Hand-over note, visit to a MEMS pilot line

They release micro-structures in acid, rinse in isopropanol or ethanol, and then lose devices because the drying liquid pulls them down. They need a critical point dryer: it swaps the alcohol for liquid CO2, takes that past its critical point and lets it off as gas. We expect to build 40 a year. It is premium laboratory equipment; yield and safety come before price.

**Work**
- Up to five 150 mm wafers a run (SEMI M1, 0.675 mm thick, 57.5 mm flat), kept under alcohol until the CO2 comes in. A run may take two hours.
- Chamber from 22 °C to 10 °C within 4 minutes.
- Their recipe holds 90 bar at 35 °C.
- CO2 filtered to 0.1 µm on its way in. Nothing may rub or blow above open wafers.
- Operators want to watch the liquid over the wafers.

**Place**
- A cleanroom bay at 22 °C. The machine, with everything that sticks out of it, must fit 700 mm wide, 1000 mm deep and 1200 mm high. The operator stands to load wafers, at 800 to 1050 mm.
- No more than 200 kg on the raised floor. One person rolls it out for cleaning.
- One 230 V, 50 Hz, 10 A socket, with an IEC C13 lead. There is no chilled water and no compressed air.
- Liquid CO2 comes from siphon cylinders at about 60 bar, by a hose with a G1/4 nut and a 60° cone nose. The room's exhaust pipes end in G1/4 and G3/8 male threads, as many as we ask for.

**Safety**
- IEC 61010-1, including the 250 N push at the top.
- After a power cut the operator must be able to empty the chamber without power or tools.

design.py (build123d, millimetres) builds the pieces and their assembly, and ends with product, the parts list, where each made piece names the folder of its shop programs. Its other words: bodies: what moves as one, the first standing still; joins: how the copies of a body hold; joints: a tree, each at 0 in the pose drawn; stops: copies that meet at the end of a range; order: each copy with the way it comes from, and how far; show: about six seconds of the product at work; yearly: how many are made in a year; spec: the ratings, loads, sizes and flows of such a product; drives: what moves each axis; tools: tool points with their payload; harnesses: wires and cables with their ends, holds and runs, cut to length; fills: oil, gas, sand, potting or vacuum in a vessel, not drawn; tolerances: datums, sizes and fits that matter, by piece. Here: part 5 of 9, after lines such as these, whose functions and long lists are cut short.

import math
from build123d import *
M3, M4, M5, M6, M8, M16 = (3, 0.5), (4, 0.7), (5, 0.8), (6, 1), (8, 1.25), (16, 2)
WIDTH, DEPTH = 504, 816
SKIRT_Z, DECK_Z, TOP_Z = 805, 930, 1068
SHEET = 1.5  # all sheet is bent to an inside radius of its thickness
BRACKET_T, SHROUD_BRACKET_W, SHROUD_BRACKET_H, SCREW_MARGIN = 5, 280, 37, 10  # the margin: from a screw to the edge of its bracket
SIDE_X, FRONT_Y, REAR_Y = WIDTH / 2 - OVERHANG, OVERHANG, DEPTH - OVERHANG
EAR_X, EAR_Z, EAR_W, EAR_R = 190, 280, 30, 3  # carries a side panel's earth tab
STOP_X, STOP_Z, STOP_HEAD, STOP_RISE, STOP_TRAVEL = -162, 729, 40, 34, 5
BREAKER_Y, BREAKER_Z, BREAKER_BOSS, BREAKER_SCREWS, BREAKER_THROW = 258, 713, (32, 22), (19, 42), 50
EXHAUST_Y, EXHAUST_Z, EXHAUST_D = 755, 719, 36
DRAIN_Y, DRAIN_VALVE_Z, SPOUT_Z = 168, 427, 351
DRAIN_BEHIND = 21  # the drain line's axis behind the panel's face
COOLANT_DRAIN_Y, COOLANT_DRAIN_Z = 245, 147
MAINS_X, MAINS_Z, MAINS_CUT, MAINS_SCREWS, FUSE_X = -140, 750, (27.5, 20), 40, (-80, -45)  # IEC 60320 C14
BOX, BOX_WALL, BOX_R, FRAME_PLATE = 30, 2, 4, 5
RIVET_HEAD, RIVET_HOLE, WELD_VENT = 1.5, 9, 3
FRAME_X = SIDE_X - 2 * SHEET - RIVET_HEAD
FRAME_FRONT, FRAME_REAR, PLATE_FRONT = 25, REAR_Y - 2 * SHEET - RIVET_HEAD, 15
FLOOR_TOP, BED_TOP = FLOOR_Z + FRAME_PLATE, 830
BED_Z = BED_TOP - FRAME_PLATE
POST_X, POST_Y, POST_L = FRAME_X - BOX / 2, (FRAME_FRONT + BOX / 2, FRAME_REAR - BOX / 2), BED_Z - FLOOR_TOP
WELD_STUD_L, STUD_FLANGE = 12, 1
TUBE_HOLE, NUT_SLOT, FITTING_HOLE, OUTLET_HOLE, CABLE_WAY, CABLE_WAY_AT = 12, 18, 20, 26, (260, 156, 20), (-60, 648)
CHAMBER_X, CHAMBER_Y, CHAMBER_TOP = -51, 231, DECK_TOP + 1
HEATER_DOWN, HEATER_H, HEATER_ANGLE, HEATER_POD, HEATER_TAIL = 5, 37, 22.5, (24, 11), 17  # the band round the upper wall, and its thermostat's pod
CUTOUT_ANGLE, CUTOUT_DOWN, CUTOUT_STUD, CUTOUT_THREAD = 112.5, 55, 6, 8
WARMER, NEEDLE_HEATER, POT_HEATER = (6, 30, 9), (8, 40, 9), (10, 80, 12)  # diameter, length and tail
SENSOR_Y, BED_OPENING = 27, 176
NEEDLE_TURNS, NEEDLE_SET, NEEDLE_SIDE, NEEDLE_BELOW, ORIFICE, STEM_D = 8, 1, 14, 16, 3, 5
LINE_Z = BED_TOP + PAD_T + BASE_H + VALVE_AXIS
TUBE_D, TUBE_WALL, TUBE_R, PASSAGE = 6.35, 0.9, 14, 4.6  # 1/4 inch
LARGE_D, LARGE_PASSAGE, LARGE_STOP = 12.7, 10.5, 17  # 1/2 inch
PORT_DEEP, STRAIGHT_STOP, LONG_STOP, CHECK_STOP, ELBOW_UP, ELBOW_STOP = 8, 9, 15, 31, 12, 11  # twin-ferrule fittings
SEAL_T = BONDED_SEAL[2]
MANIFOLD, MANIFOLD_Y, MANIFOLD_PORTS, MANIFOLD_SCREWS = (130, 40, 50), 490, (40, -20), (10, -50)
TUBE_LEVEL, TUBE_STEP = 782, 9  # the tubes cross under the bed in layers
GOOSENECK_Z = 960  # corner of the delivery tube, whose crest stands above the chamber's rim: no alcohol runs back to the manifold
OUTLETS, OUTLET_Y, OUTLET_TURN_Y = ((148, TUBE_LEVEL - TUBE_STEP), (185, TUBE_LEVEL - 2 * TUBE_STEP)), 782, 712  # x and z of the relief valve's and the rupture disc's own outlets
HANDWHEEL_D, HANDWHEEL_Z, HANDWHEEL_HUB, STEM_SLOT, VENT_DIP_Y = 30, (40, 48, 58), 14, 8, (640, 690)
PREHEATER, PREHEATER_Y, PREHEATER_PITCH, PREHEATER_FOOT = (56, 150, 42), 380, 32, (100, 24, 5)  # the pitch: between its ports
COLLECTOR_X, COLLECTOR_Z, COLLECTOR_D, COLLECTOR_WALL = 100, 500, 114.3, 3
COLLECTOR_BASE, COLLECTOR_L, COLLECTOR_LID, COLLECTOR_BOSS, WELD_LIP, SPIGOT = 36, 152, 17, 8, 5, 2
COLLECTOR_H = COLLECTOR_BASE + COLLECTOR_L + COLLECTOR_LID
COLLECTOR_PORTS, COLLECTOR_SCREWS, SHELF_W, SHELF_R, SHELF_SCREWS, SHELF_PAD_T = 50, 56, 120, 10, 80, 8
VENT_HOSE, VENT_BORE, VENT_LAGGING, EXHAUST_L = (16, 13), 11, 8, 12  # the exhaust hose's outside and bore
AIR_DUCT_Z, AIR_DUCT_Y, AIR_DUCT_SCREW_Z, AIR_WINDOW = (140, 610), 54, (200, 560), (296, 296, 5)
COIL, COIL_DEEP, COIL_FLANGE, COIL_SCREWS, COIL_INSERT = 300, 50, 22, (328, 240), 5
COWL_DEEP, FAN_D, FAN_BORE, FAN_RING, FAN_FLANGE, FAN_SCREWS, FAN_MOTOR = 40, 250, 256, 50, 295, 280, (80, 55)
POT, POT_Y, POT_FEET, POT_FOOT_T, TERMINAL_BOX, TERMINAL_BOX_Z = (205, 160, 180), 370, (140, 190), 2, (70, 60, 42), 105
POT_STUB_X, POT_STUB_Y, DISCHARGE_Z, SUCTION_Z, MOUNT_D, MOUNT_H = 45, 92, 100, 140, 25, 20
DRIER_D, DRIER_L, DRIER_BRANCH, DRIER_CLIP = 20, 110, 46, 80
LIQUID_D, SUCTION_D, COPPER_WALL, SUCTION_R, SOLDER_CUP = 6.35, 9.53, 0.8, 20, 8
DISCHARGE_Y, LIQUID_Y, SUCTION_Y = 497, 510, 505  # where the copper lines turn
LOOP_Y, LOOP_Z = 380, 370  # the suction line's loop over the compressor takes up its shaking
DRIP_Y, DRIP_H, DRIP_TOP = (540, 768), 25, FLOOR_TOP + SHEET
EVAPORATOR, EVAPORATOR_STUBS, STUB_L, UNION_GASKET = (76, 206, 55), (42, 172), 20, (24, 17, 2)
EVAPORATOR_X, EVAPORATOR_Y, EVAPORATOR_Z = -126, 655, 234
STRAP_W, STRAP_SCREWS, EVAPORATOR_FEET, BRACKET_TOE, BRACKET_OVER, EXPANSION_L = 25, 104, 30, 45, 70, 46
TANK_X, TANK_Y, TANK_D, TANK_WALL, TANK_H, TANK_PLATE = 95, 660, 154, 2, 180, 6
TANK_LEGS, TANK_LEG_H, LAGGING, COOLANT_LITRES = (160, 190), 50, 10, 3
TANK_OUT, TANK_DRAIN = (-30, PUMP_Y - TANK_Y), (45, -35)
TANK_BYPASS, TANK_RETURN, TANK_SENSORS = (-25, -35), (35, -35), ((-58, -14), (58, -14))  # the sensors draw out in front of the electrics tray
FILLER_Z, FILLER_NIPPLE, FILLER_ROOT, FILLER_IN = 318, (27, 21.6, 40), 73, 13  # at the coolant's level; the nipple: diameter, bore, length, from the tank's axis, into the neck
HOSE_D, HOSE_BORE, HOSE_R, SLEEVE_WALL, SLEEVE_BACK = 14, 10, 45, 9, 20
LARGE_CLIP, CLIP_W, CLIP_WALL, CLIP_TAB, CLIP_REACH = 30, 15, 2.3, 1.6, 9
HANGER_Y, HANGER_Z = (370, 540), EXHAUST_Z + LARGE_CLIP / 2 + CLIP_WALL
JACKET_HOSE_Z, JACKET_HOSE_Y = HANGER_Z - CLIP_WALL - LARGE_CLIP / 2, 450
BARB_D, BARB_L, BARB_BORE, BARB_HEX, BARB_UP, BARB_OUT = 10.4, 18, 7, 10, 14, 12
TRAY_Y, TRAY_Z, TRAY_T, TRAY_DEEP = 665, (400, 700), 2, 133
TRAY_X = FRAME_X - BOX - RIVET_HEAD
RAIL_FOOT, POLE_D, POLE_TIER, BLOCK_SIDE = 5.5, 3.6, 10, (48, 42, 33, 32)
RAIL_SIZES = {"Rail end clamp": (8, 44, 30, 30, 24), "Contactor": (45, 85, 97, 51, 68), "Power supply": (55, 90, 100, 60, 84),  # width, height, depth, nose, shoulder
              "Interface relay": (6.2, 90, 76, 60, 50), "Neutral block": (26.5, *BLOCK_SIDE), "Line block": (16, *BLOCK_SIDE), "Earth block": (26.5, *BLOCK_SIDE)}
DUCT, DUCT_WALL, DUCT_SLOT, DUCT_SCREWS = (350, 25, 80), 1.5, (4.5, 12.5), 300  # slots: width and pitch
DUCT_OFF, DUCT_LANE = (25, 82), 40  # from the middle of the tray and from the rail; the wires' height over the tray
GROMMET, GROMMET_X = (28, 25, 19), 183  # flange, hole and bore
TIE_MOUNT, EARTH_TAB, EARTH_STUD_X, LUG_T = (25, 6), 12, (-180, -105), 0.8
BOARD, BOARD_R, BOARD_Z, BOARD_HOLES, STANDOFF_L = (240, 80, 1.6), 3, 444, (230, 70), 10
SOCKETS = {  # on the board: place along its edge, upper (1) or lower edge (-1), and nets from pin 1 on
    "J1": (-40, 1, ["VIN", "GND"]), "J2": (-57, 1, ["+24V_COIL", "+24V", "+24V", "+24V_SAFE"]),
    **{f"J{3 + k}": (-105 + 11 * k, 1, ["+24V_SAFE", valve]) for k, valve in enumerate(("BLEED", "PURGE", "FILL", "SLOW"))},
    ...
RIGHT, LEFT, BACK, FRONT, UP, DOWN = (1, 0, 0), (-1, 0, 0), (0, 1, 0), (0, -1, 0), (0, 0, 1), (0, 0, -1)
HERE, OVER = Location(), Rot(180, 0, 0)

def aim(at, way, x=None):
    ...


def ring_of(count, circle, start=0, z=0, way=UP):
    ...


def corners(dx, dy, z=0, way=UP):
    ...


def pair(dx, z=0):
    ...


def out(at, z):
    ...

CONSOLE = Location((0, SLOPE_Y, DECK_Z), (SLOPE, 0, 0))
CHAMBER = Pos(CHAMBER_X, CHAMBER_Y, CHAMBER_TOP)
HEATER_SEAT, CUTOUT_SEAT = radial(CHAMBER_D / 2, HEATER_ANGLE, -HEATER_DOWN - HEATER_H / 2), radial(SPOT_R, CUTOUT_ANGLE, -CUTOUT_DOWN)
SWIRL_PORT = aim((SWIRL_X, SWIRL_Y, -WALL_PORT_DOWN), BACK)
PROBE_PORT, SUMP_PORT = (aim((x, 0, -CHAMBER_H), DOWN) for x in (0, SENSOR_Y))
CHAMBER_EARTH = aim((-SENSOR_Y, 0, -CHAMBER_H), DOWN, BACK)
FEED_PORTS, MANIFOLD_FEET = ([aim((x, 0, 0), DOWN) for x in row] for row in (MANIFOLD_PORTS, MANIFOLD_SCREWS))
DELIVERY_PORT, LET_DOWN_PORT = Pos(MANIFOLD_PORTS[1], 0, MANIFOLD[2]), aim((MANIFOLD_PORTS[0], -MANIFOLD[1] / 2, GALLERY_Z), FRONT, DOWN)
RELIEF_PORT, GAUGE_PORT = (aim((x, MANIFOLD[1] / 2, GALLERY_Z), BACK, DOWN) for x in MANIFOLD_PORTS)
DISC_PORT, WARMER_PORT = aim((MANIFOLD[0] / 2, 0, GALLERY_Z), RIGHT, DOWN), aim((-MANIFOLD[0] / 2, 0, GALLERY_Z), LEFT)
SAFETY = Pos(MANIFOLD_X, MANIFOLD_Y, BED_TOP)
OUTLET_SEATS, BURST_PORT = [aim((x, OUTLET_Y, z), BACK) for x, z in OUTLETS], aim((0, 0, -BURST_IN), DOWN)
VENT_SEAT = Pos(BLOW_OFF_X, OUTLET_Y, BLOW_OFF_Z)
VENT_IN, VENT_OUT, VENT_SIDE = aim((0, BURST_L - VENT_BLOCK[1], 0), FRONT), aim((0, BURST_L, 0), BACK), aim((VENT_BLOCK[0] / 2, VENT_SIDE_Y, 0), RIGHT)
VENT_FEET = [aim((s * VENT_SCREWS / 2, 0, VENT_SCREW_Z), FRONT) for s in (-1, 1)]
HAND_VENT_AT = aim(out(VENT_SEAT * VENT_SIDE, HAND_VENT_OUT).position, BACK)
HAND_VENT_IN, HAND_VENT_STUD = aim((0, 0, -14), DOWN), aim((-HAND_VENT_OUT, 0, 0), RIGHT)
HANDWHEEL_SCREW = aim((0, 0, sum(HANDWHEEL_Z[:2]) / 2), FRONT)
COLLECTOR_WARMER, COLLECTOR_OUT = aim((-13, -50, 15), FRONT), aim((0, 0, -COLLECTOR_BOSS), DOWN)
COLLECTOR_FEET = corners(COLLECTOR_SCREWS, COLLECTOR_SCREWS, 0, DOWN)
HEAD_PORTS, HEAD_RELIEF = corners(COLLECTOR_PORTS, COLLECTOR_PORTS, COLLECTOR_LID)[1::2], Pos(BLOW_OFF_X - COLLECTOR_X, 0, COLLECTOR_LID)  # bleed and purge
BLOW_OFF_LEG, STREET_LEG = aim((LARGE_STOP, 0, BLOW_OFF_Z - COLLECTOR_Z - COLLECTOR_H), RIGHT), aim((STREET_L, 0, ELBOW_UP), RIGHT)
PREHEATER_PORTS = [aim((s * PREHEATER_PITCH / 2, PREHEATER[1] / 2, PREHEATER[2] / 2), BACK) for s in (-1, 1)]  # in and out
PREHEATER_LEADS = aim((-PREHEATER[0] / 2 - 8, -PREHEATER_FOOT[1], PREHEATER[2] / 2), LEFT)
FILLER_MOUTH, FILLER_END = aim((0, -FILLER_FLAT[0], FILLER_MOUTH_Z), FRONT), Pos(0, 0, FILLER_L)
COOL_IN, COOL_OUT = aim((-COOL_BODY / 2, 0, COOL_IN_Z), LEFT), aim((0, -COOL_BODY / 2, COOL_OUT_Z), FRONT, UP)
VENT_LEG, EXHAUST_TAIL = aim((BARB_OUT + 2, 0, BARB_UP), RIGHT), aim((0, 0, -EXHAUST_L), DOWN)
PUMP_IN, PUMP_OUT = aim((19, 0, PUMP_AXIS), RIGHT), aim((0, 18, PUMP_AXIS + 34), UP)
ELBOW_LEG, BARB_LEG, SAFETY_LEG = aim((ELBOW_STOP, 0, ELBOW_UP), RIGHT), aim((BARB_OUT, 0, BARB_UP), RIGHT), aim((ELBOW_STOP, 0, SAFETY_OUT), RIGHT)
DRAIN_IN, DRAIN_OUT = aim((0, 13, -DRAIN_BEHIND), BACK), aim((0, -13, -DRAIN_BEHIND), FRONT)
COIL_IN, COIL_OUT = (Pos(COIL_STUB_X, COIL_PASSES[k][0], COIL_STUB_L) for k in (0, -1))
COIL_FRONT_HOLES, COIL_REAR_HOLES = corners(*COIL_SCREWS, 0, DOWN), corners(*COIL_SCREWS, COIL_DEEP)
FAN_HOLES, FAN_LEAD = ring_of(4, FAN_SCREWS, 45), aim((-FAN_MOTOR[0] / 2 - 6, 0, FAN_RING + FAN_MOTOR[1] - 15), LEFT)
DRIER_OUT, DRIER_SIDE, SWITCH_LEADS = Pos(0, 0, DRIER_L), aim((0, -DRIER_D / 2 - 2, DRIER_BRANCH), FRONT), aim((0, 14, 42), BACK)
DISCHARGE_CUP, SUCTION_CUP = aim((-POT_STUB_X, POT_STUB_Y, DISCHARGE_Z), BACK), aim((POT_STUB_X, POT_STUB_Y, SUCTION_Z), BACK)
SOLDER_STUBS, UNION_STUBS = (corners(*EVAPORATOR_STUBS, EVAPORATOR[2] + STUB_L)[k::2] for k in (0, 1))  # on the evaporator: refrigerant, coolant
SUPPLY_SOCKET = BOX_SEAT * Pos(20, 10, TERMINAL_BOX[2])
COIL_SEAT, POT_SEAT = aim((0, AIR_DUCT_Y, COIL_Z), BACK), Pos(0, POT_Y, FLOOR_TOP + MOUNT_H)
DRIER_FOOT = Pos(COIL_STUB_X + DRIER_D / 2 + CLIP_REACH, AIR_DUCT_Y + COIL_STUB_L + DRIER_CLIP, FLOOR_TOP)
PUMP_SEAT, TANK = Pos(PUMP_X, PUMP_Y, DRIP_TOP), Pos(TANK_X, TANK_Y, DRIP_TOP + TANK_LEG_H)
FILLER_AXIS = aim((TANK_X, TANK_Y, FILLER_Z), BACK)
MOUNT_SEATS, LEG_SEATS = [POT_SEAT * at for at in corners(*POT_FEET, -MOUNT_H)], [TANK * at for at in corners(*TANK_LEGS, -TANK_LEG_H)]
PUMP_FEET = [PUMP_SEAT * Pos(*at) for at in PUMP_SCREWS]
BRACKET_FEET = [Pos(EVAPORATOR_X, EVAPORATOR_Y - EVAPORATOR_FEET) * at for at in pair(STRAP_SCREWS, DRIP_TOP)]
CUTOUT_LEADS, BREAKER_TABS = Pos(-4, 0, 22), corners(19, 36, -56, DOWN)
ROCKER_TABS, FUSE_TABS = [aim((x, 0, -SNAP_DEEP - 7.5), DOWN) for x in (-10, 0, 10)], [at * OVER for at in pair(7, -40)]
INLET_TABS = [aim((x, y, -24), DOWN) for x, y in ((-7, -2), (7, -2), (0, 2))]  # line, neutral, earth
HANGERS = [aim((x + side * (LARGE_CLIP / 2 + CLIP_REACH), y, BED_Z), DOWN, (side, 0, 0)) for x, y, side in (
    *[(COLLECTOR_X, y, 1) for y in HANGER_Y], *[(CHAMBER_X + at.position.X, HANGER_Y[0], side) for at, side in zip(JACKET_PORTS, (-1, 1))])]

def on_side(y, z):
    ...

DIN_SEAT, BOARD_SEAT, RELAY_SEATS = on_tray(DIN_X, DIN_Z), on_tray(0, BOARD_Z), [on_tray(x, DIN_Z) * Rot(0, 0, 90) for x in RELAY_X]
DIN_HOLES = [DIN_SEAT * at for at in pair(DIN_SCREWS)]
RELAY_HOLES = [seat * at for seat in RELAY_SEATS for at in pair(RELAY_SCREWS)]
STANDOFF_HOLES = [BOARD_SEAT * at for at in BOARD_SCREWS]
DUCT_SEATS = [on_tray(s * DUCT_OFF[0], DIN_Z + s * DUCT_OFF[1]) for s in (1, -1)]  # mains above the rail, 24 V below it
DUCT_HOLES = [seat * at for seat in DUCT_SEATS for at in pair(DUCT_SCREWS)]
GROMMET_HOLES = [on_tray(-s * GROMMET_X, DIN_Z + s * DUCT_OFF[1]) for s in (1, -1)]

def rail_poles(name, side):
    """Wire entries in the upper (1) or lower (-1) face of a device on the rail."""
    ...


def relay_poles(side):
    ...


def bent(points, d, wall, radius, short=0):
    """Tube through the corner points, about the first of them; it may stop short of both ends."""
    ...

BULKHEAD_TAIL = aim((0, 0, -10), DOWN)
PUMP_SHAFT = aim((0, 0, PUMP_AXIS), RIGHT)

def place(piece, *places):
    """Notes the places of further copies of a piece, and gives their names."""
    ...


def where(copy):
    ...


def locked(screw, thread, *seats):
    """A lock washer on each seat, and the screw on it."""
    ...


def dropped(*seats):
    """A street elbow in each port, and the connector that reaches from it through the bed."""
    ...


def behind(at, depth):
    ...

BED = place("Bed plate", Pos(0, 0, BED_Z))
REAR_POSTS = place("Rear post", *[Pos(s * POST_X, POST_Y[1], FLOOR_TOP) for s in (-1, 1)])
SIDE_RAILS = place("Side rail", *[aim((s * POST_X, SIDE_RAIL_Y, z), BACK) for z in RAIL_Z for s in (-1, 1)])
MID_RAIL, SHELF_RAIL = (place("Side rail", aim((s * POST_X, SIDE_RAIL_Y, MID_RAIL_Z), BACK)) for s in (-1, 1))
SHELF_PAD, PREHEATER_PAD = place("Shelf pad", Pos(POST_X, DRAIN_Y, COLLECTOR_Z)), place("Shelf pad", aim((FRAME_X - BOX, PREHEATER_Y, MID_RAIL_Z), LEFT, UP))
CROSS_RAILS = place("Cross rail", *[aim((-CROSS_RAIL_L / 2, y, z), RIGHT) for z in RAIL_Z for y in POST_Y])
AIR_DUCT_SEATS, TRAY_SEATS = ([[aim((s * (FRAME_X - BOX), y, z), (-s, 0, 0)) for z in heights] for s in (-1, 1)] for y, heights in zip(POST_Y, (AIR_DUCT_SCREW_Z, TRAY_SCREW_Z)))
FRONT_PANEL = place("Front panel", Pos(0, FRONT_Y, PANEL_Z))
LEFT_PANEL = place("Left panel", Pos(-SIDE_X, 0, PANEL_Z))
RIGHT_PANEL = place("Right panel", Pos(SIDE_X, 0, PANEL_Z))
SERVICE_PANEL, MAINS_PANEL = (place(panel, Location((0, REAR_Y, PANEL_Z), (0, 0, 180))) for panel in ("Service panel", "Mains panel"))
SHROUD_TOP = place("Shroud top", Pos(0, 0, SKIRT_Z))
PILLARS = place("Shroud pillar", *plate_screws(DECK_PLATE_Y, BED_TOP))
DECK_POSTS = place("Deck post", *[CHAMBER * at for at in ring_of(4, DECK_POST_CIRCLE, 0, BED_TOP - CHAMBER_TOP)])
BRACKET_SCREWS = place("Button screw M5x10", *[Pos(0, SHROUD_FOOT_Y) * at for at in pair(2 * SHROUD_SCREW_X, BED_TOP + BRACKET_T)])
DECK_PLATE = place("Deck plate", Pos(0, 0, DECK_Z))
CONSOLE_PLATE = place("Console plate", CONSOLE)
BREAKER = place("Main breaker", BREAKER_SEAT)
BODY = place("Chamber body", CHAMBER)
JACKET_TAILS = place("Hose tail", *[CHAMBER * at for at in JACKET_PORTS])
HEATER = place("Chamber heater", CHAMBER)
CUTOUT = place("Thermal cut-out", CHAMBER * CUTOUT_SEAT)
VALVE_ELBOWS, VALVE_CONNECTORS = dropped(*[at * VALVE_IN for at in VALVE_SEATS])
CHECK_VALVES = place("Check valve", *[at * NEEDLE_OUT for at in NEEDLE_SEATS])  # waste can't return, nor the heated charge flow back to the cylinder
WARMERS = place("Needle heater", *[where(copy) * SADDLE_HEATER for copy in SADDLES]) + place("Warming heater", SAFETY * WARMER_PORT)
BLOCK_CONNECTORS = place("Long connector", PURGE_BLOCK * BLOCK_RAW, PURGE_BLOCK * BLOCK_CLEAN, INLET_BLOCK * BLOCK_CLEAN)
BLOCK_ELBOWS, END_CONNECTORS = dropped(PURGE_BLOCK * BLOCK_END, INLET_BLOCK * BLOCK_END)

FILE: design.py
MANIFOLD_CONNECTORS = place("Long connector", *[SAFETY * at for at in FEED_PORTS]) + place("Tube connector", SAFETY * DELIVERY_PORT)
LET_DOWN_ELBOW, LET_DOWN_CONNECTOR = dropped(SAFETY * LET_DOWN_PORT)
TRANSMITTER = place("Pressure transmitter", out(SAFETY * GAUGE_PORT, SEAL_T))
RELIEF, RELIEF_HANDLE = (place(piece, SAFETY * RELIEF_PORT) for piece in ("Relief valve", "Relief valve stem"))
DISC = place("Rupture disc holder", SAFETY * DISC_PORT)
OUTLET_LUG, BURST_OUTLETS = place("Outlet lug", aim((0, OUTLET_Y, 0), FRONT)), place("Burst outlet", *OUTLET_SEATS)
BURST_NUTS, BURST_CONNECTORS = place("Outlet nut", *[behind(at, FRAME_PLATE) for at in OUTLET_SEATS]), place("Tube connector", *[at * BURST_PORT for at in OUTLET_SEATS])
VENT_OUTLET, LARGE_CONNECTOR = place("Vent block", VENT_SEAT), place("Large connector", VENT_SEAT * VENT_IN)
VENT_FIXING = place("Button screw M5x12", *[out(VENT_SEAT * at, FRAME_PLATE) for at in VENT_FEET])
HAND_VENT, VENT_NEEDLE, HANDWHEEL = (place(piece, HAND_VENT_AT) for piece in ("Hand vent valve", "Hand vent needle", "Hand vent knob"))
WHEEL_SCREW = place("Set screw M3x5", out(HAND_VENT_AT * HANDWHEEL_SCREW, STEM_D / 2 + 5))
GAUGE_SEAL = place("Bonded seal", SAFETY * GAUGE_PORT)
CHAMBER_CONNECTORS = place("Long connector", CHAMBER * SWIRL_PORT, CHAMBER * SUMP_PORT)
PREHEATER_SEAT = aim(out(where(PREHEATER_PAD[0]), SHELF_PAD_T).position, LEFT, FRONT)
PURGE_HEATER, PREHEATER_CONNECTORS = place("Purge preheater", PREHEATER_SEAT), place("Tube connector", *[PREHEATER_SEAT * at for at in PREHEATER_PORTS])
PREHEATER_FIXING = place("Button screw M6x12", *[PREHEATER_SEAT * at for at in pair(SHELF_SCREWS, PREHEATER_FOOT[2])])

# Collector, drain and exhaust
COLLECTOR = Pos(COLLECTOR_X, DRAIN_Y, COLLECTOR_Z)
COLLECTOR_TOP = out(COLLECTOR, COLLECTOR_H)
SHELF, COLLECTOR_FOOT = place("Collector shelf", COLLECTOR), place("Collector base", COLLECTOR * Rot(0, 0, 90))
COLLECTOR_SHELL, COLLECTOR_LAGGING = (place(f"Collector {part}", out(COLLECTOR, COLLECTOR_BASE)) for part in ("shell", "lagging"))
COLLECTOR_HEAD = place("Collector head", out(COLLECTOR_TOP, -COLLECTOR_LID))
BAFFLE = place("Collector baffle", behind(COLLECTOR_TOP, COLLECTOR_LID - WELD_LIP))
COLLECTOR_INLETS = place("Tube connector", *[where(COLLECTOR_HEAD[0]) * at for at in HEAD_PORTS])
COLLECTOR_RELIEF = place("Collector relief valve", where(COLLECTOR_HEAD[0]) * HEAD_RELIEF * Rot(0, 0, 90))
COLLECTOR_VENT = place("Vent elbow", COLLECTOR_TOP * Rot(0, 0, 90))
COLLECTOR_ELBOW = place("Tube elbow", COLLECTOR * COLLECTOR_OUT)
COLLECTOR_HEATER = place("Collector heater", where(COLLECTOR_FOOT[0]) * COLLECTOR_WARMER)
COLLECTOR_FIXING = place("Button screw M6x16", *[out(COLLECTOR * at, FRAME_PLATE) for at in COLLECTOR_FEET])
SHELF_FIXING = place("Button screw M6x12", *[where(SHELF_PAD[0]) * at for at in ring_of(2, SHELF_SCREWS, 90, -FRAME_PLATE, DOWN)])
DRAIN_VALVE, DRAIN_PLUG, DRAIN_LEVER = (place(piece, on_side(DRAIN_Y, DRAIN_VALVE_Z)) for piece in ("Drain valve", "Drain valve plug", "Drain lever"))
LEVER_SCREW = place("Set screw M3x5", on_side(DRAIN_Y, DRAIN_VALVE_Z) * aim((0, -8, 9), FRONT))
BULKHEAD, SPOUT = (place(piece, on_side(DRAIN_Y, SPOUT_Z)) for piece in ("Drain bulkhead", "Drain spout"))
COOLANT_DRAIN = place("Coolant drain", on_side(COOLANT_DRAIN_Y, COOLANT_DRAIN_Z))
EXHAUST = place("Exhaust port", on_side(EXHAUST_Y, EXHAUST_Z))
SIDE_NUTS = place("Panel nut M14", where(DRAIN_VALVE[0]), where(BULKHEAD[0]), behind(where(COOLANT_DRAIN[0]), SHEET)) + place("Panel nut M22", behind(where(EXHAUST[0]), SHEET))

# Chiller
AIR_DUCT = place("Air duct", aim((0, AIR_DUCT_Y, sum(AIR_DUCT_Z) / 2), FRONT))
AIR_DUCT_FIXING = place("Button screw M6x20", *[out(at, RIVET_HEAD + SHEET) for at in sum(AIR_DUCT_SEATS, [])])
DUCT_SEAL = place("Duct seal", aim((0, FRONT_Y + SHEET, sum(AIR_DUCT_Z) / 2), BACK))
FAN_SEAT = out(COIL_SEAT, COIL_DEEP + COWL_DEEP)
CONDENSER, COIL_PIPES = place("Condenser", COIL_SEAT), place("Condenser pipes", COIL_SEAT)
COWL = place("Condenser cowl", FAN_SEAT * OVER)
COIL_FIXING = place("Locking screw M5x8", *[out(COIL_SEAT * at, SHEET) for at in COIL_FRONT_HOLES + COIL_REAR_HOLES])
FAN_CASE, FAN = place("Fan motor", FAN_SEAT), place("Condenser fan", out(FAN_SEAT, FAN_RING / 2))
COWL_NUTS = place("Clinch nut M4", *[behind(FAN_SEAT * at, SHEET) for at in FAN_HOLES])
FAN_FIXING = place("Locking screw M4x6", *[out(FAN_SEAT * at, SHEET) for at in FAN_HOLES])
DRIER = place("Filter drier", COIL_SEAT * COIL_OUT)
PRESSURE_SWITCH = place("Pressure switch", where(DRIER[0]) * DRIER_SIDE)
COMPRESSOR = place("Compressor", POT_SEAT)
MOUNTS = [copy for part in ("stud", "rubber", "top") for copy in place(f"Mount {part}", *MOUNT_SEATS)]
MOUNT_NUTS = place("Lock nut M8", *[behind(at, FRAME_PLATE) for at in MOUNT_SEATS])
MOUNT_WASHERS, MOUNT_BOLTS = locked("Bolt M8x12", M8, *[out(at, MOUNT_H + POT_FOOT_T) for at in MOUNT_SEATS])
DRIP_TRAY = place("Drip tray", Pos(0, 0, FLOOR_TOP))
DRIP_ENDS = place("Drip tray end", *[aim((x, 0, FLOOR_TOP), RIGHT) for x in (-TRAY_X, TRAY_X - SHEET)])
EVAPORATOR_SEAT = aim((EVAPORATOR_X, EVAPORATOR_Y, EVAPORATOR_Z), FRONT)
COLD_STUB, WARM_STUB = (EVAPORATOR_SEAT * at for at in UNION_STUBS)
EXCHANGER, STRAP = place("Evaporator", EVAPORATOR_SEAT), place("Evaporator strap", EVAPORATOR_SEAT)
EVAPORATOR_CAPS = place("Evaporator lagging", EVAPORATOR_SEAT, EVAPORATOR_SEAT * Rot(0, 0, 180))
EVAPORATOR_BRACKET = place("Evaporator bracket", Pos(EVAPORATOR_X, EVAPORATOR_Y, DRIP_TOP))
FOOT_SCREWS = place("Button screw M5x12", *[out(at, BRACKET_T) for at in BRACKET_FEET])
STRAP_FIXING = place("Button screw M5x8", *[EVAPORATOR_SEAT * at for at in pair(STRAP_SCREWS, SHEET)])
EXPANSION_VALVE, UNION_GASKETS = place("Expansion valve", EVAPORATOR_SEAT * SOLDER_STUBS[0]), place("Union gasket", WARM_STUB, COLD_STUB)
EVAPORATOR_ELBOWS = place("Evaporator elbow", out(WARM_STUB, UNION_GASKET[2]) * Rot(0, 0, 90), out(COLD_STUB, UNION_GASKET[2]))
PUMP, IMPELLER = place("Coolant pump", PUMP_SEAT), place("Pump impeller", PUMP_SEAT * PUMP_SHAFT)
PUMP_FIXING = place("Locking screw M5x10", *[out(at, 3) for at in PUMP_FEET])
TANK_ROOF = out(TANK, TANK_H + 2 * TANK_PLATE)
LEGS, DRIER_POST = place("Tank leg", *LEG_SEATS), place("Tank leg", DRIER_FOOT)
TANK_FLOOR, TANK_TOP = place("Tank floor", TANK), place("Tank top", out(TANK_ROOF, -TANK_PLATE))
TANK_SHELL, TANK_LAGGING = place("Tank shell", out(TANK, TANK_PLATE)), place("Tank lagging", out(TANK, 1.5 * TANK_PLATE))
TANK_FIXING = place("Button screw M6x16", *[TANK * at for at in corners(*TANK_LEGS, TANK_PLATE)])
TANK_ELBOWS = place("Hose elbow", TANK * aim((*TANK_OUT, 0), DOWN, LEFT), TANK * aim((*TANK_DRAIN, 0), DOWN, FRONT))
FILLER_STUB = place("Filler nipple", out(FILLER_AXIS, FILLER_ROOT))
COOLANT_FILLER = place("Coolant filler", out(where(FILLER_STUB[0]), FILLER_NIPPLE[2] - FILLER_IN))
FILLER_CAP, SIGHT_GLASS = place("Filler cap", where(COOLANT_FILLER[0]) * FILLER_MOUTH), place("Sight glass", where(COOLANT_FILLER[0]) * FILLER_END)
COOL_SEAT = TANK_ROOF * Pos(*TANK_BYPASS)
COOL_VALVE, POPPET = place("Cool valve", COOL_SEAT), place("Cool valve poppet", COOL_SEAT)
TANK_TAILS = place("Hose tail", COOL_SEAT * COOL_IN, TANK_ROOF * Pos(*TANK_RETURN))
COOL_ELBOW = place("Hose elbow", COOL_SEAT * COOL_OUT)
TANK_PROBE, LEVEL_SWITCH = (place(piece, TANK_ROOF * Pos(*at)) for piece, at in zip(("Tank probe", "Level switch"), TANK_SENSORS))
JACKET_TAIL_SEALS, TANK_TAIL_SEALS = (place("Bonded seal", *map(where, tails)) for tails in (JACKET_TAILS, TANK_TAILS))

# Electrics
TRAY = place("Electrics tray", Pos(0, TRAY_Y, TRAY_Z[0]))
TRAY_FIXING = place("Button screw M6x20", *[out(at, RIVET_HEAD + TRAY_T) for at in sum(TRAY_SEATS, [])])
TRAY_NUTS = place("Clinch nut M4", *[behind(at, TRAY_T) for at in DIN_HOLES + RELAY_HOLES + DUCT_HOLES])
STANDOFFS = place("Standoff", *[out(at, -TRAY_T) for at in STANDOFF_HOLES])
DIN_RAIL = place("DIN rail", DIN_SEAT)
RAIL_ROW = ["Rail end clamp", "Earth block", "Neutral block", *3 * ["Line block"], *2 * ["Interface relay"], "Contactor", "Rail end clamp", "Power supply", "Rail end clamp"]
ROW_WIDTHS = [RAIL_SIZES[piece][0] for piece in RAIL_ROW]
RAIL_DEVICES = [place(piece, DIN_SEAT * Pos((sum(ROW_WIDTHS[:k]) - sum(ROW_WIDTHS[k + 1:])) / 2, 0, 7.5 - RAIL_FOOT))[0] for k, piece in enumerate(RAIL_ROW)]
RELAYS = place("Solid state relay", *RELAY_SEATS)
DIN_FIXING = place("Button screw M4x6", *[out(at, 1) for at in DIN_HOLES])
RELAY_FIXING = place("Button screw M4x8", *[out(at, 3) for at in RELAY_HOLES])
CONTROLLER = place("Controller board", out(BOARD_SEAT, STANDOFF_L - TRAY_T))
BOARD_FIXING = place("Button screw M3x6", *[out(where(copy), STANDOFF_L + BOARD[2]) for copy in STANDOFFS])
MAINS_SEAT = aim((MAINS_X, REAR_Y, MAINS_Z), BACK, LEFT)
MAINS_INLET = place("Mains inlet", MAINS_SEAT)
MAINS_FIXING = place("Button screw M3x10", *[MAINS_SEAT * at for at in pair(MAINS_SCREWS, 3)])
FUSES = [place(f"Fuse holder {amps} A", aim((x, REAR_Y, MAINS_Z), BACK))[0] for amps, x in zip((8, 3), FUSE_X)]
MAINS_NUTS = place("Lock nut M3", *[behind(MAINS_SEAT * at, SHEET) for at in pair(MAINS_SCREWS)]) + place("Panel nut M14", *[behind(where(copy), SHEET) for copy in FUSES])
MAINS_DUCT, CONTROL_DUCT = (place(piece, seat)[0] for piece, seat in zip(("Mains duct", "Control duct"), DUCT_SEATS))
DUCT_COVERS, GROMMETS = place("Duct cover", *DUCT_SEATS), place("Grommet", *GROMMET_HOLES)
DUCT_FIXING = place("Button screw M4x6", *[out(at, DUCT_WALL) for at in DUCT_HOLES])
EDGING = place("Edge strip", Pos(*CABLE_WAY_AT, BED_Z))

# Earthing: studs under the rear rail for the supply's and the tray's wire, and a jumper from the frame to each cover
EARTH_STUDS = place("Earth stud", *[aim((x, POST_Y[1], BED_Z - BOX), DOWN, FRONT) for x in EARTH_STUD_X])
EARTH_NUTS = place("Earth nut", *[out(where(copy), STUD_FLANGE + LUG_T) for copy in EARTH_STUDS])
EARTH_WASHER, EARTH_SCREW = locked("Button screw M4x10", M4, out(CHAMBER * CHAMBER_EARTH, LUG_T))
BONDS = {cover[0]: place("Earth tab", aim(*on_cover), aim(*on_frame)) + [member] for cover, on_cover, member, on_frame in (
    (FRONT_PANEL, ((STOP_X + 25, FRONT_Y + SHEET, STOP_Z), BACK, UP), CROSS_RAILS[2], ((-60, POST_Y[0], BED_Z - BOX), DOWN)),
    (LEFT_PANEL, ((-EAR_X, REAR_Y - 2 * SHEET, EAR_Z), FRONT, UP), REAR_POSTS[0], ((BOX - FRAME_X, POST_Y[1], 200), RIGHT)),
    (RIGHT_PANEL, ((EAR_X, REAR_Y - 2 * SHEET, EAR_Z), FRONT, UP), REAR_POSTS[1], ((POST_X, FRAME_REAR - BOX, 330), FRONT)),
    (SERVICE_PANEL, ((-130, REAR_Y - SHEET, 440), FRONT), REAR_POSTS[0], ((BOX - FRAME_X, POST_Y[1], 380), RIGHT)),
    (MAINS_PANEL, ((-15, REAR_Y - SHEET, 745), FRONT), CROSS_RAILS[3], ((25, POST_Y[1], BED_Z - BOX), DOWN)),
    (SHROUD_TOP, ((-170, DEPTH - SHEET, 900), FRONT), BED[0], ((-215, 750, BED_TOP), UP)))}
BONDS |= {plate[0]: place("Aluminium earth tab", on_plate * OVER) + place("Earth tab", Pos(*on_frame, BED_TOP)) + BED for plate, on_plate, on_frame in (
    (CONSOLE_PLATE, CONSOLE * Pos(-115, 60), (-115, 545)), (DECK_PLATE, Pos(195, 70, DECK_Z), (115, 50)))}
COVER_TABS, FRAME_TABS = {cover: bond[:1] for cover, bond in BONDS.items()}, [bond[1] for bond in BONDS.values()]


# Tubes and hoses. Each is (first fitting, second fitting, corner points).

MOUTHS = {"Tube connector": Pos(0, 0, STRAIGHT_STOP), "Long connector": Pos(0, 0, LONG_STOP), "Check valve": Pos(0, 0, CHECK_STOP), "Collector relief valve": BLOW_OFF_LEG,
          "Large connector": Pos(0, 0, LARGE_STOP), "Hand vent valve": HAND_VENT_IN,
          "Tube elbow": ELBOW_LEG, "Relief valve": SAFETY_LEG, "Rupture disc holder": SAFETY_LEG, "Drain valve": DRAIN_IN, "Drain bulkhead": DRAIN_IN,
          "Hose tail": Pos(0, 0, BARB_HEX), "Hose elbow": BARB_LEG, "Evaporator elbow": BARB_LEG, "Coolant drain": BULKHEAD_TAIL, "Vent elbow": VENT_LEG, "Exhaust port": EXHAUST_TAIL,
          "Coolant pump": PUMP_IN, "Expansion valve": Pos(0, 0, EXPANSION_L - SOLDER_CUP), "Evaporator": out(SOLDER_STUBS[1], -SOLDER_CUP), "Condenser pipes": COIL_IN, "Filter drier": DRIER_OUT}

def run(first, second, leaving=(), arriving=(), mouth=None):
    """leaving and arriving: the corners from each end on, each by the coordinates that change."""
    halves = []
    for copy, own, turns in ((first, mouth, leaving), (second, None, arriving)):
        points = [tuple((where(copy) * (own or MOUTHS[copy.rsplit("-", 1)[0]])).position)]
        for turn in turns:
            points.append(tuple(turn.get(axis, v) for axis, v in zip("xyz", points[-1])))
        halves.append(points)
    return first, second, halves[0] + halves[1][::-1]


def crossing(first, second, mouth=None, **level):
    return run(first, second, [level], [level], mouth)


TUBES = {  # from the top layer down, as they are fitted
    "Sump tube": crossing(CHAMBER_CONNECTORS[1], BLOCK_CONNECTORS[0], z=TUBE_LEVEL),
    "Slow supply tube": crossing(END_CONNECTORS[1], VALVE_CONNECTORS[3], z=TUBE_LEVEL),
    "Slow fill tube": crossing(CHECK_VALVES[3], MANIFOLD_CONNECTORS[1], z=TUBE_LEVEL),
    "Bleed waste tube": crossing(CHECK_VALVES[0], COLLECTOR_INLETS[0], z=TUBE_LEVEL),
    "Purge waste tube": crossing(CHECK_VALVES[1], COLLECTOR_INLETS[1], z=TUBE_LEVEL),
    "Supply tube": crossing(BLOCK_CONNECTORS[2], VALVE_CONNECTORS[2], z=TUBE_LEVEL - TUBE_STEP),
    "Fill tube": crossing(CHECK_VALVES[2], MANIFOLD_CONNECTORS[0], z=TUBE_LEVEL - TUBE_STEP),
    "Relief tube": run(RELIEF[0], BURST_CONNECTORS[0], [dict(z=OUTLETS[0][1])], [dict(y=OUTLET_TURN_Y)]),
    "Burst tube": run(DISC[0], BURST_CONNECTORS[1], [dict(z=OUTLETS[1][1])], [dict(y=OUTLET_TURN_Y)]),
    "Bleed tube": crossing(BLOCK_CONNECTORS[1], VALVE_CONNECTORS[0], z=TUBE_LEVEL - 2 * TUBE_STEP),
    "Vent tube": run(LET_DOWN_CONNECTOR[0], HAND_VENT[0], [dict(z=TUBE_LEVEL - 2 * TUBE_STEP)], [dict(y=VENT_DIP_Y[1]), dict(y=VENT_DIP_Y[0], z=TUBE_LEVEL - 2 * TUBE_STEP)]),
    "Purge feed tube": crossing(END_CONNECTORS[0], PREHEATER_CONNECTORS[0], z=TUBE_LEVEL - 3 * TUBE_STEP),
    "Purge tube": crossing(PREHEATER_CONNECTORS[1], VALVE_CONNECTORS[1], z=TUBE_LEVEL - 3 * TUBE_STEP),
    "Blow-off tube": run(COLLECTOR_RELIEF[0], LARGE_CONNECTOR[0]),
    "Delivery tube": run(MANIFOLD_CONNECTORS[2], CHAMBER_CONNECTORS[0], [dict(z=GOOSENECK_Z)], [dict(y=MANIFOLD_Y)]),
    "Drain tube": run(COLLECTOR_ELBOW[0], DRAIN_VALVE[0], [dict(x=SIDE_X - DRAIN_BEHIND)]),
    "Spout tube": run(DRAIN_VALVE[0], BULKHEAD[0], mouth=DRAIN_OUT)}
COPPER = {
    "Discharge line": crossing(COMPRESSOR[0], COIL_PIPES[0], DISCHARGE_CUP, y=DISCHARGE_Y),
    "Liquid line": crossing(DRIER[0], EXPANSION_VALVE[0], y=LIQUID_Y),
    "Suction line": run(COMPRESSOR[0], EXCHANGER[0], [dict(y=SUCTION_Y), dict(z=LOOP_Z), dict(y=LOOP_Y)], [dict(y=LOOP_Y)], SUCTION_CUP)}
HOSES = {
    "Suction hose": run(TANK_ELBOWS[0], PUMP[0]),
    "Pump hose": run(PUMP[0], EVAPORATOR_ELBOWS[0], [dict(z=355)], [dict(z=415)], PUMP_OUT),
    "Cold hose": crossing(EVAPORATOR_ELBOWS[1], TANK_TAILS[0], x=-25),
    "Jacket feed hose": run(COOL_ELBOW[0], JACKET_TAILS[1], [dict(z=470)], [dict(z=JACKET_HOSE_Z), dict(y=JACKET_HOSE_Y)]),
    "Jacket return hose": run(JACKET_TAILS[0], TANK_TAILS[1], [dict(z=JACKET_HOSE_Z), dict(y=JACKET_HOSE_Y)], [dict(z=560)]),
    "Tank drain hose": run(TANK_ELBOWS[1], COOLANT_DRAIN[0], [dict(y=565)], [dict(x=168), dict(y=505)]),
    "Exhaust hose": run(COLLECTOR_VENT[0], EXHAUST[0], [dict(y=EXHAUST_Y)])}
TUBE_COPIES, COPPER_COPIES, HOSE_COPIES = ([place(name, Pos(line[2][0]))[0] for name, line in lines.items()] for lines in (TUBES, COPPER, HOSES))
HOSE_CLAMPS = {name: place("Exhaust clamp" if name == "Exhaust hose" else "Hose clamp", *[Location(Plane(a, z_dir=Vector(b) - Vector(a))) for a, b, *_ in (line[2], line[2][::-1])])
               for name, line in HOSES.items()}
SLEEVES = {name: place(f"{name} lagging", where(f"{name}-1"))[0] for name in (
    "Suction line", "Bleed waste tube", "Purge waste tube", "Pump hose", "Cold hose", "Jacket return hose", "Jacket feed hose", "Exhaust hose")}
SLIT_SLEEVES, HOSE_SLEEVES = ([foam for name, foam in SLEEVES.items() if (name in HOSES) == soft] for soft in (False, True))
HOSE_POSTS = place("Hose post", *HANGERS)
HOSE_CLIPS = place(f"Hose clip {LARGE_CLIP}", *[out(at, BED_Z - HANGER_Z) for at in HANGERS])
CLIP_SCREWS = place("Button screw M6x12", *[out(where(copy), CLIP_TAB) for copy in HOSE_CLIPS])
DRIER_BAND = place(f"Hose clip {DRIER_D}", out(DRIER_FOOT, TANK_LEG_H))
BAND_SCREW = place("Button screw M6x12", out(where(DRIER_BAND[0]), CLIP_TAB))
FLOOR_STUDS = place("Post stud", *[out(at, -SHEET) for at in LEG_SEATS], DRIER_FOOT)
BED_STUDS = place("Post stud", *map(where, PILLARS + DECK_POSTS + HOSE_POSTS))


def steel_tube(name):
    return bent(TUBES[name][2], TUBE_D, TUBE_WALL, TUBE_R)


def hose(name):
    return bent(HOSES[name][2], HOSE_D, (HOSE_D - HOSE_BORE) / 2, HOSE_R)


def sleeve(name):
    lines, d, radius = next(kind for kind in ((HOSES, HOSE_D, HOSE_R), (COPPER, SUCTION_D, SUCTION_R), (TUBES, TUBE_D, TUBE_R)) if name in kind[0])
    return bent(lines[name][2], d + 2 * SLEEVE_WALL, SLEEVE_WALL, radius, SLEEVE_BACK)


def make_exhaust_hose():
    return bent(HOSES["Exhaust hose"][2], VENT_HOSE[0], (VENT_HOSE[0] - VENT_HOSE[1]) / 2, HOSE_R)


def make_exhaust_lagging():
    return bent(HOSES["Exhaust hose"][2], VENT_HOSE[0] + 2 * VENT_LAGGING, VENT_LAGGING, HOSE_R, SLEEVE_BACK)


def make_sump_tube():
    return steel_tube("Sump tube")


def make_slow_supply_tube():
    return steel_tube("Slow supply tube")


def make_slow_fill_tube():
    return steel_tube("Slow fill tube")


def make_bleed_waste_tube():
    return steel_tube("Bleed waste tube")


def make_purge_waste_tube():
    return steel_tube("Purge waste tube")


def make_blow_off_tube():
    return bent(TUBES["Blow-off tube"][2], LARGE_D, TUBE_WALL, TUBE_R)


def make_vent_tube():
    return steel_tube("Vent tube")


def make_purge_feed_tube():
    return steel_tube("Purge feed tube")


def make_purge_tube():
    return steel_tube("Purge tube")


def make_supply_tube():
    return steel_tube("Supply tube")


def make_bleed_tube():
    return steel_tube("Bleed tube")


def make_fill_tube():
    return steel_tube("Fill tube")


def make_relief_tube():
    return steel_tube("Relief tube")


def make_burst_tube():
    return steel_tube("Burst tube")


def make_delivery_tube():
    return steel_tube("Delivery tube")


def make_drain_tube():
    return steel_tube("Drain tube")


def make_spout_tube():
    return steel_tube("Spout tube")


def make_discharge_line():
    return bent(COPPER["Discharge line"][2], LIQUID_D, COPPER_WALL, TUBE_R)


def make_liquid_line():
    return bent(COPPER["Liquid line"][2], LIQUID_D, COPPER_WALL, TUBE_R)


def make_suction_line():
    return bent(COPPER["Suction line"][2], SUCTION_D, COPPER_WALL, SUCTION_R)


# Wiring

TIE_MOUNTS = {}  # each mount, and what it sticks to
WIRED_AFTER, FORK_PITCH, BOND_L = BRACKET_SCREWS[0], 30, 150
BOND_WIRE = ("PE", "frame.1", "cover.1", "1.5 mm2 flex green-yellow")


def point(at):
    return [round(v, 3) for v in at.position]


def way_of(at):
    return [round(v, 6) for v in at.z_axis.direction]


def end(copy, by, *poles):
    """Wire ends on a unit, at places of its own whose z is the way that they leave."""
    poles = [where(copy) * at for at in poles]
    middle = Pos(sum((at.position for at in poles), Vector()) / len(poles))
    pins = {"pins": {str(k + 1): point(at) for k, at in enumerate(poles)}} if len(poles) > 1 else {}
    return {"on": copy, "by": by, "at": point(middle), "out": way_of(poles[0]), "row": way_of(poles[0] * Rot(0, 90, 0)), **pins}


def leads(copy, tail):
    return end(copy, "lead", Pos(0, 0, tail))


def lug(copy, at):
    """A ring terminal; its wire leaves along the x of the place."""
    return end(copy, "ring M4", at * aim((0, 0, 0), RIGHT, UP))


def on_rail(copy, side, poles=slice(None)):
    """Ferrules, crimped on once the wires lie in the duct."""
    return {**end(copy, "ferrule", *rail_poles(copy.rsplit("-", 1)[0], side)[poles]), "fitted_in_place": True}


def on_board(ref):
    x, side, _ = SOCKETS[ref]
    return {"board": CONTROLLER[0], "ref": ref, "at": point(where(CONTROLLER[0]) * Pos(x, side * BOARD[1] / 2, BOARD[2] + 4)), "keyed": "coding pins"}


def ties(name, base, normal, along, *spots, d=6):
    """Ties in a row on one face, for a bundle of diameter d; they take the name and a number."""
    mounts = place("Tie mount", *[aim(spot, normal, along) for spot in spots])
    TIE_MOUNTS.update(dict.fromkeys(mounts, base))
    return {f"{name} {k + 1}": {"tie": mount, "at": point(out(where(mount), TIE_MOUNT[1] + d / 2)), "along": list(along)} for k, mount in enumerate(mounts)}


def on_bed(name, along, *spots, normal=UP, d=6):
    return ties(name, BED[0], normal, along, *[(*spot, BED_TOP if normal == UP else BED_Z) for spot in spots], d=d)


def before_tray(name, along, *spots, d=6):
    return ties(name, TRAY[0], FRONT, along, *[(x, TRAY_Y, z) for x, z in spots], d=d)


def under_rail(name, rail, *spots, d=6):
    x, _, z = where(rail).position
    return ties(name, rail, DOWN, FRONT, *[(x, y, z - BOX / 2) for y in spots], d=d)


def fork(at, along):
    return {"at": list(at), "along": list(along)}


def ducted(duct, grommet, row, to_hub):
    """Forks and runs from a row of ends along a duct, and through the grommet to the hub before the tray."""
    exit_x, _, z = where(grommet).position
    way, y, stations = math.copysign(1, exit_x), TRAY_Y + TRAY_T + DUCT_LANE, {}
    ends = sorted((way * words["at"][0], name) for name, words in row.items())
    for x, name in ends:
        beyond = FORK_PITCH * math.ceil(max(x, ends[1][0]) / FORK_PITCH + 0.6)
        stations.setdefault(min(beyond, DUCT[0] / 2 - DUCT_OFF[0]), []).append(name)
    forks = {f"duct {k + 1}": fork((way * s, y, z), (way, 0, 0)) for k, s in enumerate(stations)}
    drops = [{"via": [name, 0, dict(z=z), station], "dressed": True} for station, names in zip(forks, stations.values()) for name in names]
    return {**forks, "hub": fork((exit_x, TRAY_Y - 25, z), FRONT)}, [*drops, {"via": list(forks), "in": duct}, {"via": [list(forks)[-1], to_hub, dict(x=exit_x), "hub"]}]


def covered(cover, *runs):
    return [{"via": list(via), **({"cover": cover} if cover else {})} for via in runs]


def led(nodes, via):
    """A run of ends and holds. A corner gives the coordinates that change; from tie to tie the bundle lies straight."""
    steps, at = [], None
    for stop in via:
        if isinstance(stop, str):
            if steps and isinstance(steps[-1], str):
                steps.append(round(1.015 * math.dist(at, nodes[stop]["at"])))
            at = nodes[stop]["at"]
        elif isinstance(stop, dict):
            stop = at = [stop.get(axis, v) for axis, v in zip("xyz", at)]
        steps.append(stop)
    return steps


def harness(name, ends, holds, runs, wires=(), cables=(), after=WIRED_AFTER):
    return {"name": name, "after": after, "holds": holds, "wires": [list(wire) for wire in wires], "cables": list(cables),
            "ends": {key: {word: v for word, v in words.items() if word != "at" or "board" not in words} for key, words in ends.items()},
            "runs": [{**words, "via": led({**ends, **holds}, words["via"])} for words in runs]}


def from_board(ref, size, colours, amps, *poles):
    return [(net, f"{ref}.{k + 1}", pole, f"{size} {colours[k % len(colours)]}", amps) for k, (net, pole) in enumerate(zip(SOCKETS[ref][2], poles))]


def both(*names):
    return [f"{name}.{pin}" for name in names for pin in (1, 2)]


def cable(kind, d, ref, to, colours, amps, pins="1234", first=1):
    """One core of each colour, from the socket's pin first on."""
    cores = enumerate(zip(SOCKETS[ref][2][first - 1:], pins, colours), first)
    return {"kind": kind, "d": d, "from": ref, "to": to, "cores": [[net, str(k), pin, colour, amps] for k, (net, pin, colour) in cores]}


WARMER_NAMES, THAW_NAMES = ["bleed warmer", "purge warmer", "manifold warmer"], ["collector warmer", "preheater"]
ON_BED, UNDER_BED, UNDER_RAIL, BEFORE_TRAY = BED_TOP + 9, BED_Z - 9, BED_Z - BOX - 9, TRAY_Y - 9  # where tied bundles lie
MAINS_ROW = {
    "earth": on_rail("Earth block-1", 1), "neutral": on_rail("Neutral block-1", 1), "contactor": on_rail("Contactor-1", 1, slice(3)), "supply": on_rail("Power supply-1", 1),
    **{name: on_rail(f"Line block-{k + 1}", 1) for k, name in enumerate(("line", "thawers", "warmers"))},
    **{name: on_rail(f"Interface relay-{k + 1}", 1) for k, name in enumerate(("warm", "thaw"))},
    **{name: end(copy, "ferrule", *relay_poles(1)) for name, copy in zip(("heat", "chill"), RELAYS)}}
MAINS_FORKS, MAINS_DROPS = ducted(MAINS_DUCT, GROMMETS[0], MAINS_ROW, 95)
MAINS_HARNESS = harness(
    "Mains",
    {**MAINS_ROW, "inlet": end(MAINS_INLET[0], "spade 6.3", *INLET_TABS), "breaker": end(BREAKER[0], "spade 6.3", *BREAKER_TABS),
     "load fuse": end(FUSES[0], "spade 4.8", *FUSE_TABS), "supply fuse": end(FUSES[1], "spade 4.8", *FUSE_TABS),
     "main stud": lug(EARTH_STUDS[0], Pos(0, 0, STUD_FLANGE)), "tray stud": lug(EARTH_STUDS[1], Pos(0, 0, STUD_FLANGE)), "chamber": lug(BODY[0], CHAMBER_EARTH),
     "cut-out": end(CUTOUT[0], "lead", CUTOUT_LEADS), "compressor": end(COMPRESSOR[0], "Mini-Fit 2x2", SUPPLY_SOCKET),
     "heater": end(HEATER[0], "lead", out(HEATER_SEAT, HEATER_TAIL)), "preheater": end(PURGE_HEATER[0], "lead", PREHEATER_LEADS),
     **{name: leads(copy, WARMER[2]) for name, copy in zip(WARMER_NAMES, WARMERS)}, "collector warmer": leads(COLLECTOR_HEATER[0], POT_HEATER[2])},
    {**MAINS_FORKS, **on_bed("rear", RIGHT, (-110, 745), (20, 745), (150, 745), normal=DOWN, d=8), **under_rail("right", SIDE_RAILS[3], 690, 575, 460, 345, d=8),
     **on_bed("under", FRONT, (-150, 530), (-150, 400), (-155, 290), normal=DOWN),
     **on_bed("bed", FRONT, (-165, 540), (-130, 455)), **on_bed("across", RIGHT, (-60, 420), (60, 420)), **on_bed("valves", FRONT, (108, 340), (108, 215)),
     **before_tray("down", DOWN, (-GROMMET_X, 600), (-GROMMET_X, 490)), **before_tray("low", RIGHT, (-120, 450), (20, 450), (160, 450)),
     **under_rail("shelf", SHELF_RAIL[0], 615, 472, 330), **ties("collector", SHELF[0], UP, FRONT, (190, 210, COLLECTOR_Z), d=4),
     **ties("post", REAR_POSTS[0], FRONT, DOWN, *[(-POST_X, FRAME_REAR - BOX, z) for z in (330, 220)]),
     **ties("sill", SIDE_RAILS[0], UP, FRONT, *[(-POST_X, y, FLOOR_TOP + BOX) for y in (700, 578, 455)])},
    [*MAINS_DROPS,
     *covered("braid",
              ["hub", 375, dict(y=610), dict(x=-160, z=740), dict(y=745), dict(z=UNDER_BED), "rear 1", "rear 2", "rear 3", 145, dict(x=190, z=UNDER_RAIL), dict(x=POST_X),
               "right 1", "right 2", "right 3", "right 4", 280, dict(y=310), dict(z=BREAKER_Z), dict(x=145), dict(y=BREAKER_Y), "breaker"],
              ["hub", 275, dict(y=595), dict(x=-165, z=ON_BED + 5), "bed 1", "bed 2", 110, dict(y=420), "across 1", "across 2", 135, dict(x=108), "valves 1", "valves 2"],
              ["hub", 265, dict(y=580), dict(x=-150, z=UNDER_BED), "under 1", "under 2", "under 3"],
              ["hub", 140, dict(y=615), dict(z=645), dict(y=BEFORE_TRAY, z=630), "down 1", "down 2"]),
     *covered("sleeve",
              ["down 2", 255, dict(z=375), dict(x=-POST_X, y=763), "post 1", "post 2", 125, dict(z=144), "sill 1", "sill 2", "sill 3", 150, dict(y=420), dict(y=390, z=220), "compressor"],
              ["down 2", 110, dict(z=450), "low 1", "low 2", "low 3", 149, dict(x=POST_X), dict(y=645, z=499), "shelf 1", "shelf 2", "shelf 3",
               140, dict(y=305), dict(x=190, y=285), dict(y=250, z=508), "collector 1", 76, dict(y=155), "collector warmer"],
              ["bed 1", 145, dict(y=MANIFOLD_Y, z=LINE_Z), "manifold warmer"], ["valves 1", 195, dict(y=300), dict(x=125, y=245, z=910), dict(x=150, y=236, z=915), "purge warmer"],
              ["valves 2", 180, dict(y=185), dict(x=125, y=141, z=910), dict(x=150, y=132, z=915), "bleed warmer"],
              ["valves 1", 140, dict(y=315), dict(x=102, y=294, z=(CHAMBER * HEATER_SEAT).position.Z), "heater"],
              ["bed 2", 125, dict(y=425), dict(x=-115, y=385, z=CHAMBER_TOP - CUTOUT_DOWN), "cut-out"],
              ["shelf 2", 80, dict(y=452), dict(x=180, y=436), "preheater"]),
     *covered(None,
              ["inlet", 135, dict(y=745), dict(z=UNDER_BED), "rear 1"], ["load fuse", 130, dict(y=735), dict(y=745, z=UNDER_BED), "rear 1"], ["supply fuse", 165, dict(y=735), dict(y=745, z=UNDER_BED), "rear 1"],
              ["inlet", 120, dict(y=750), dict(x=EARTH_STUD_X[0], z=UNDER_RAIL + 7), "main stud"], ["tray stud", 120, dict(y=755), dict(x=-75), dict(y=745, z=UNDER_BED), "rear 1"],
              ["under 3", 170, dict(y=252), dict(x=CHAMBER_X - SENSOR_Y), dict(z=855), "chamber"])],
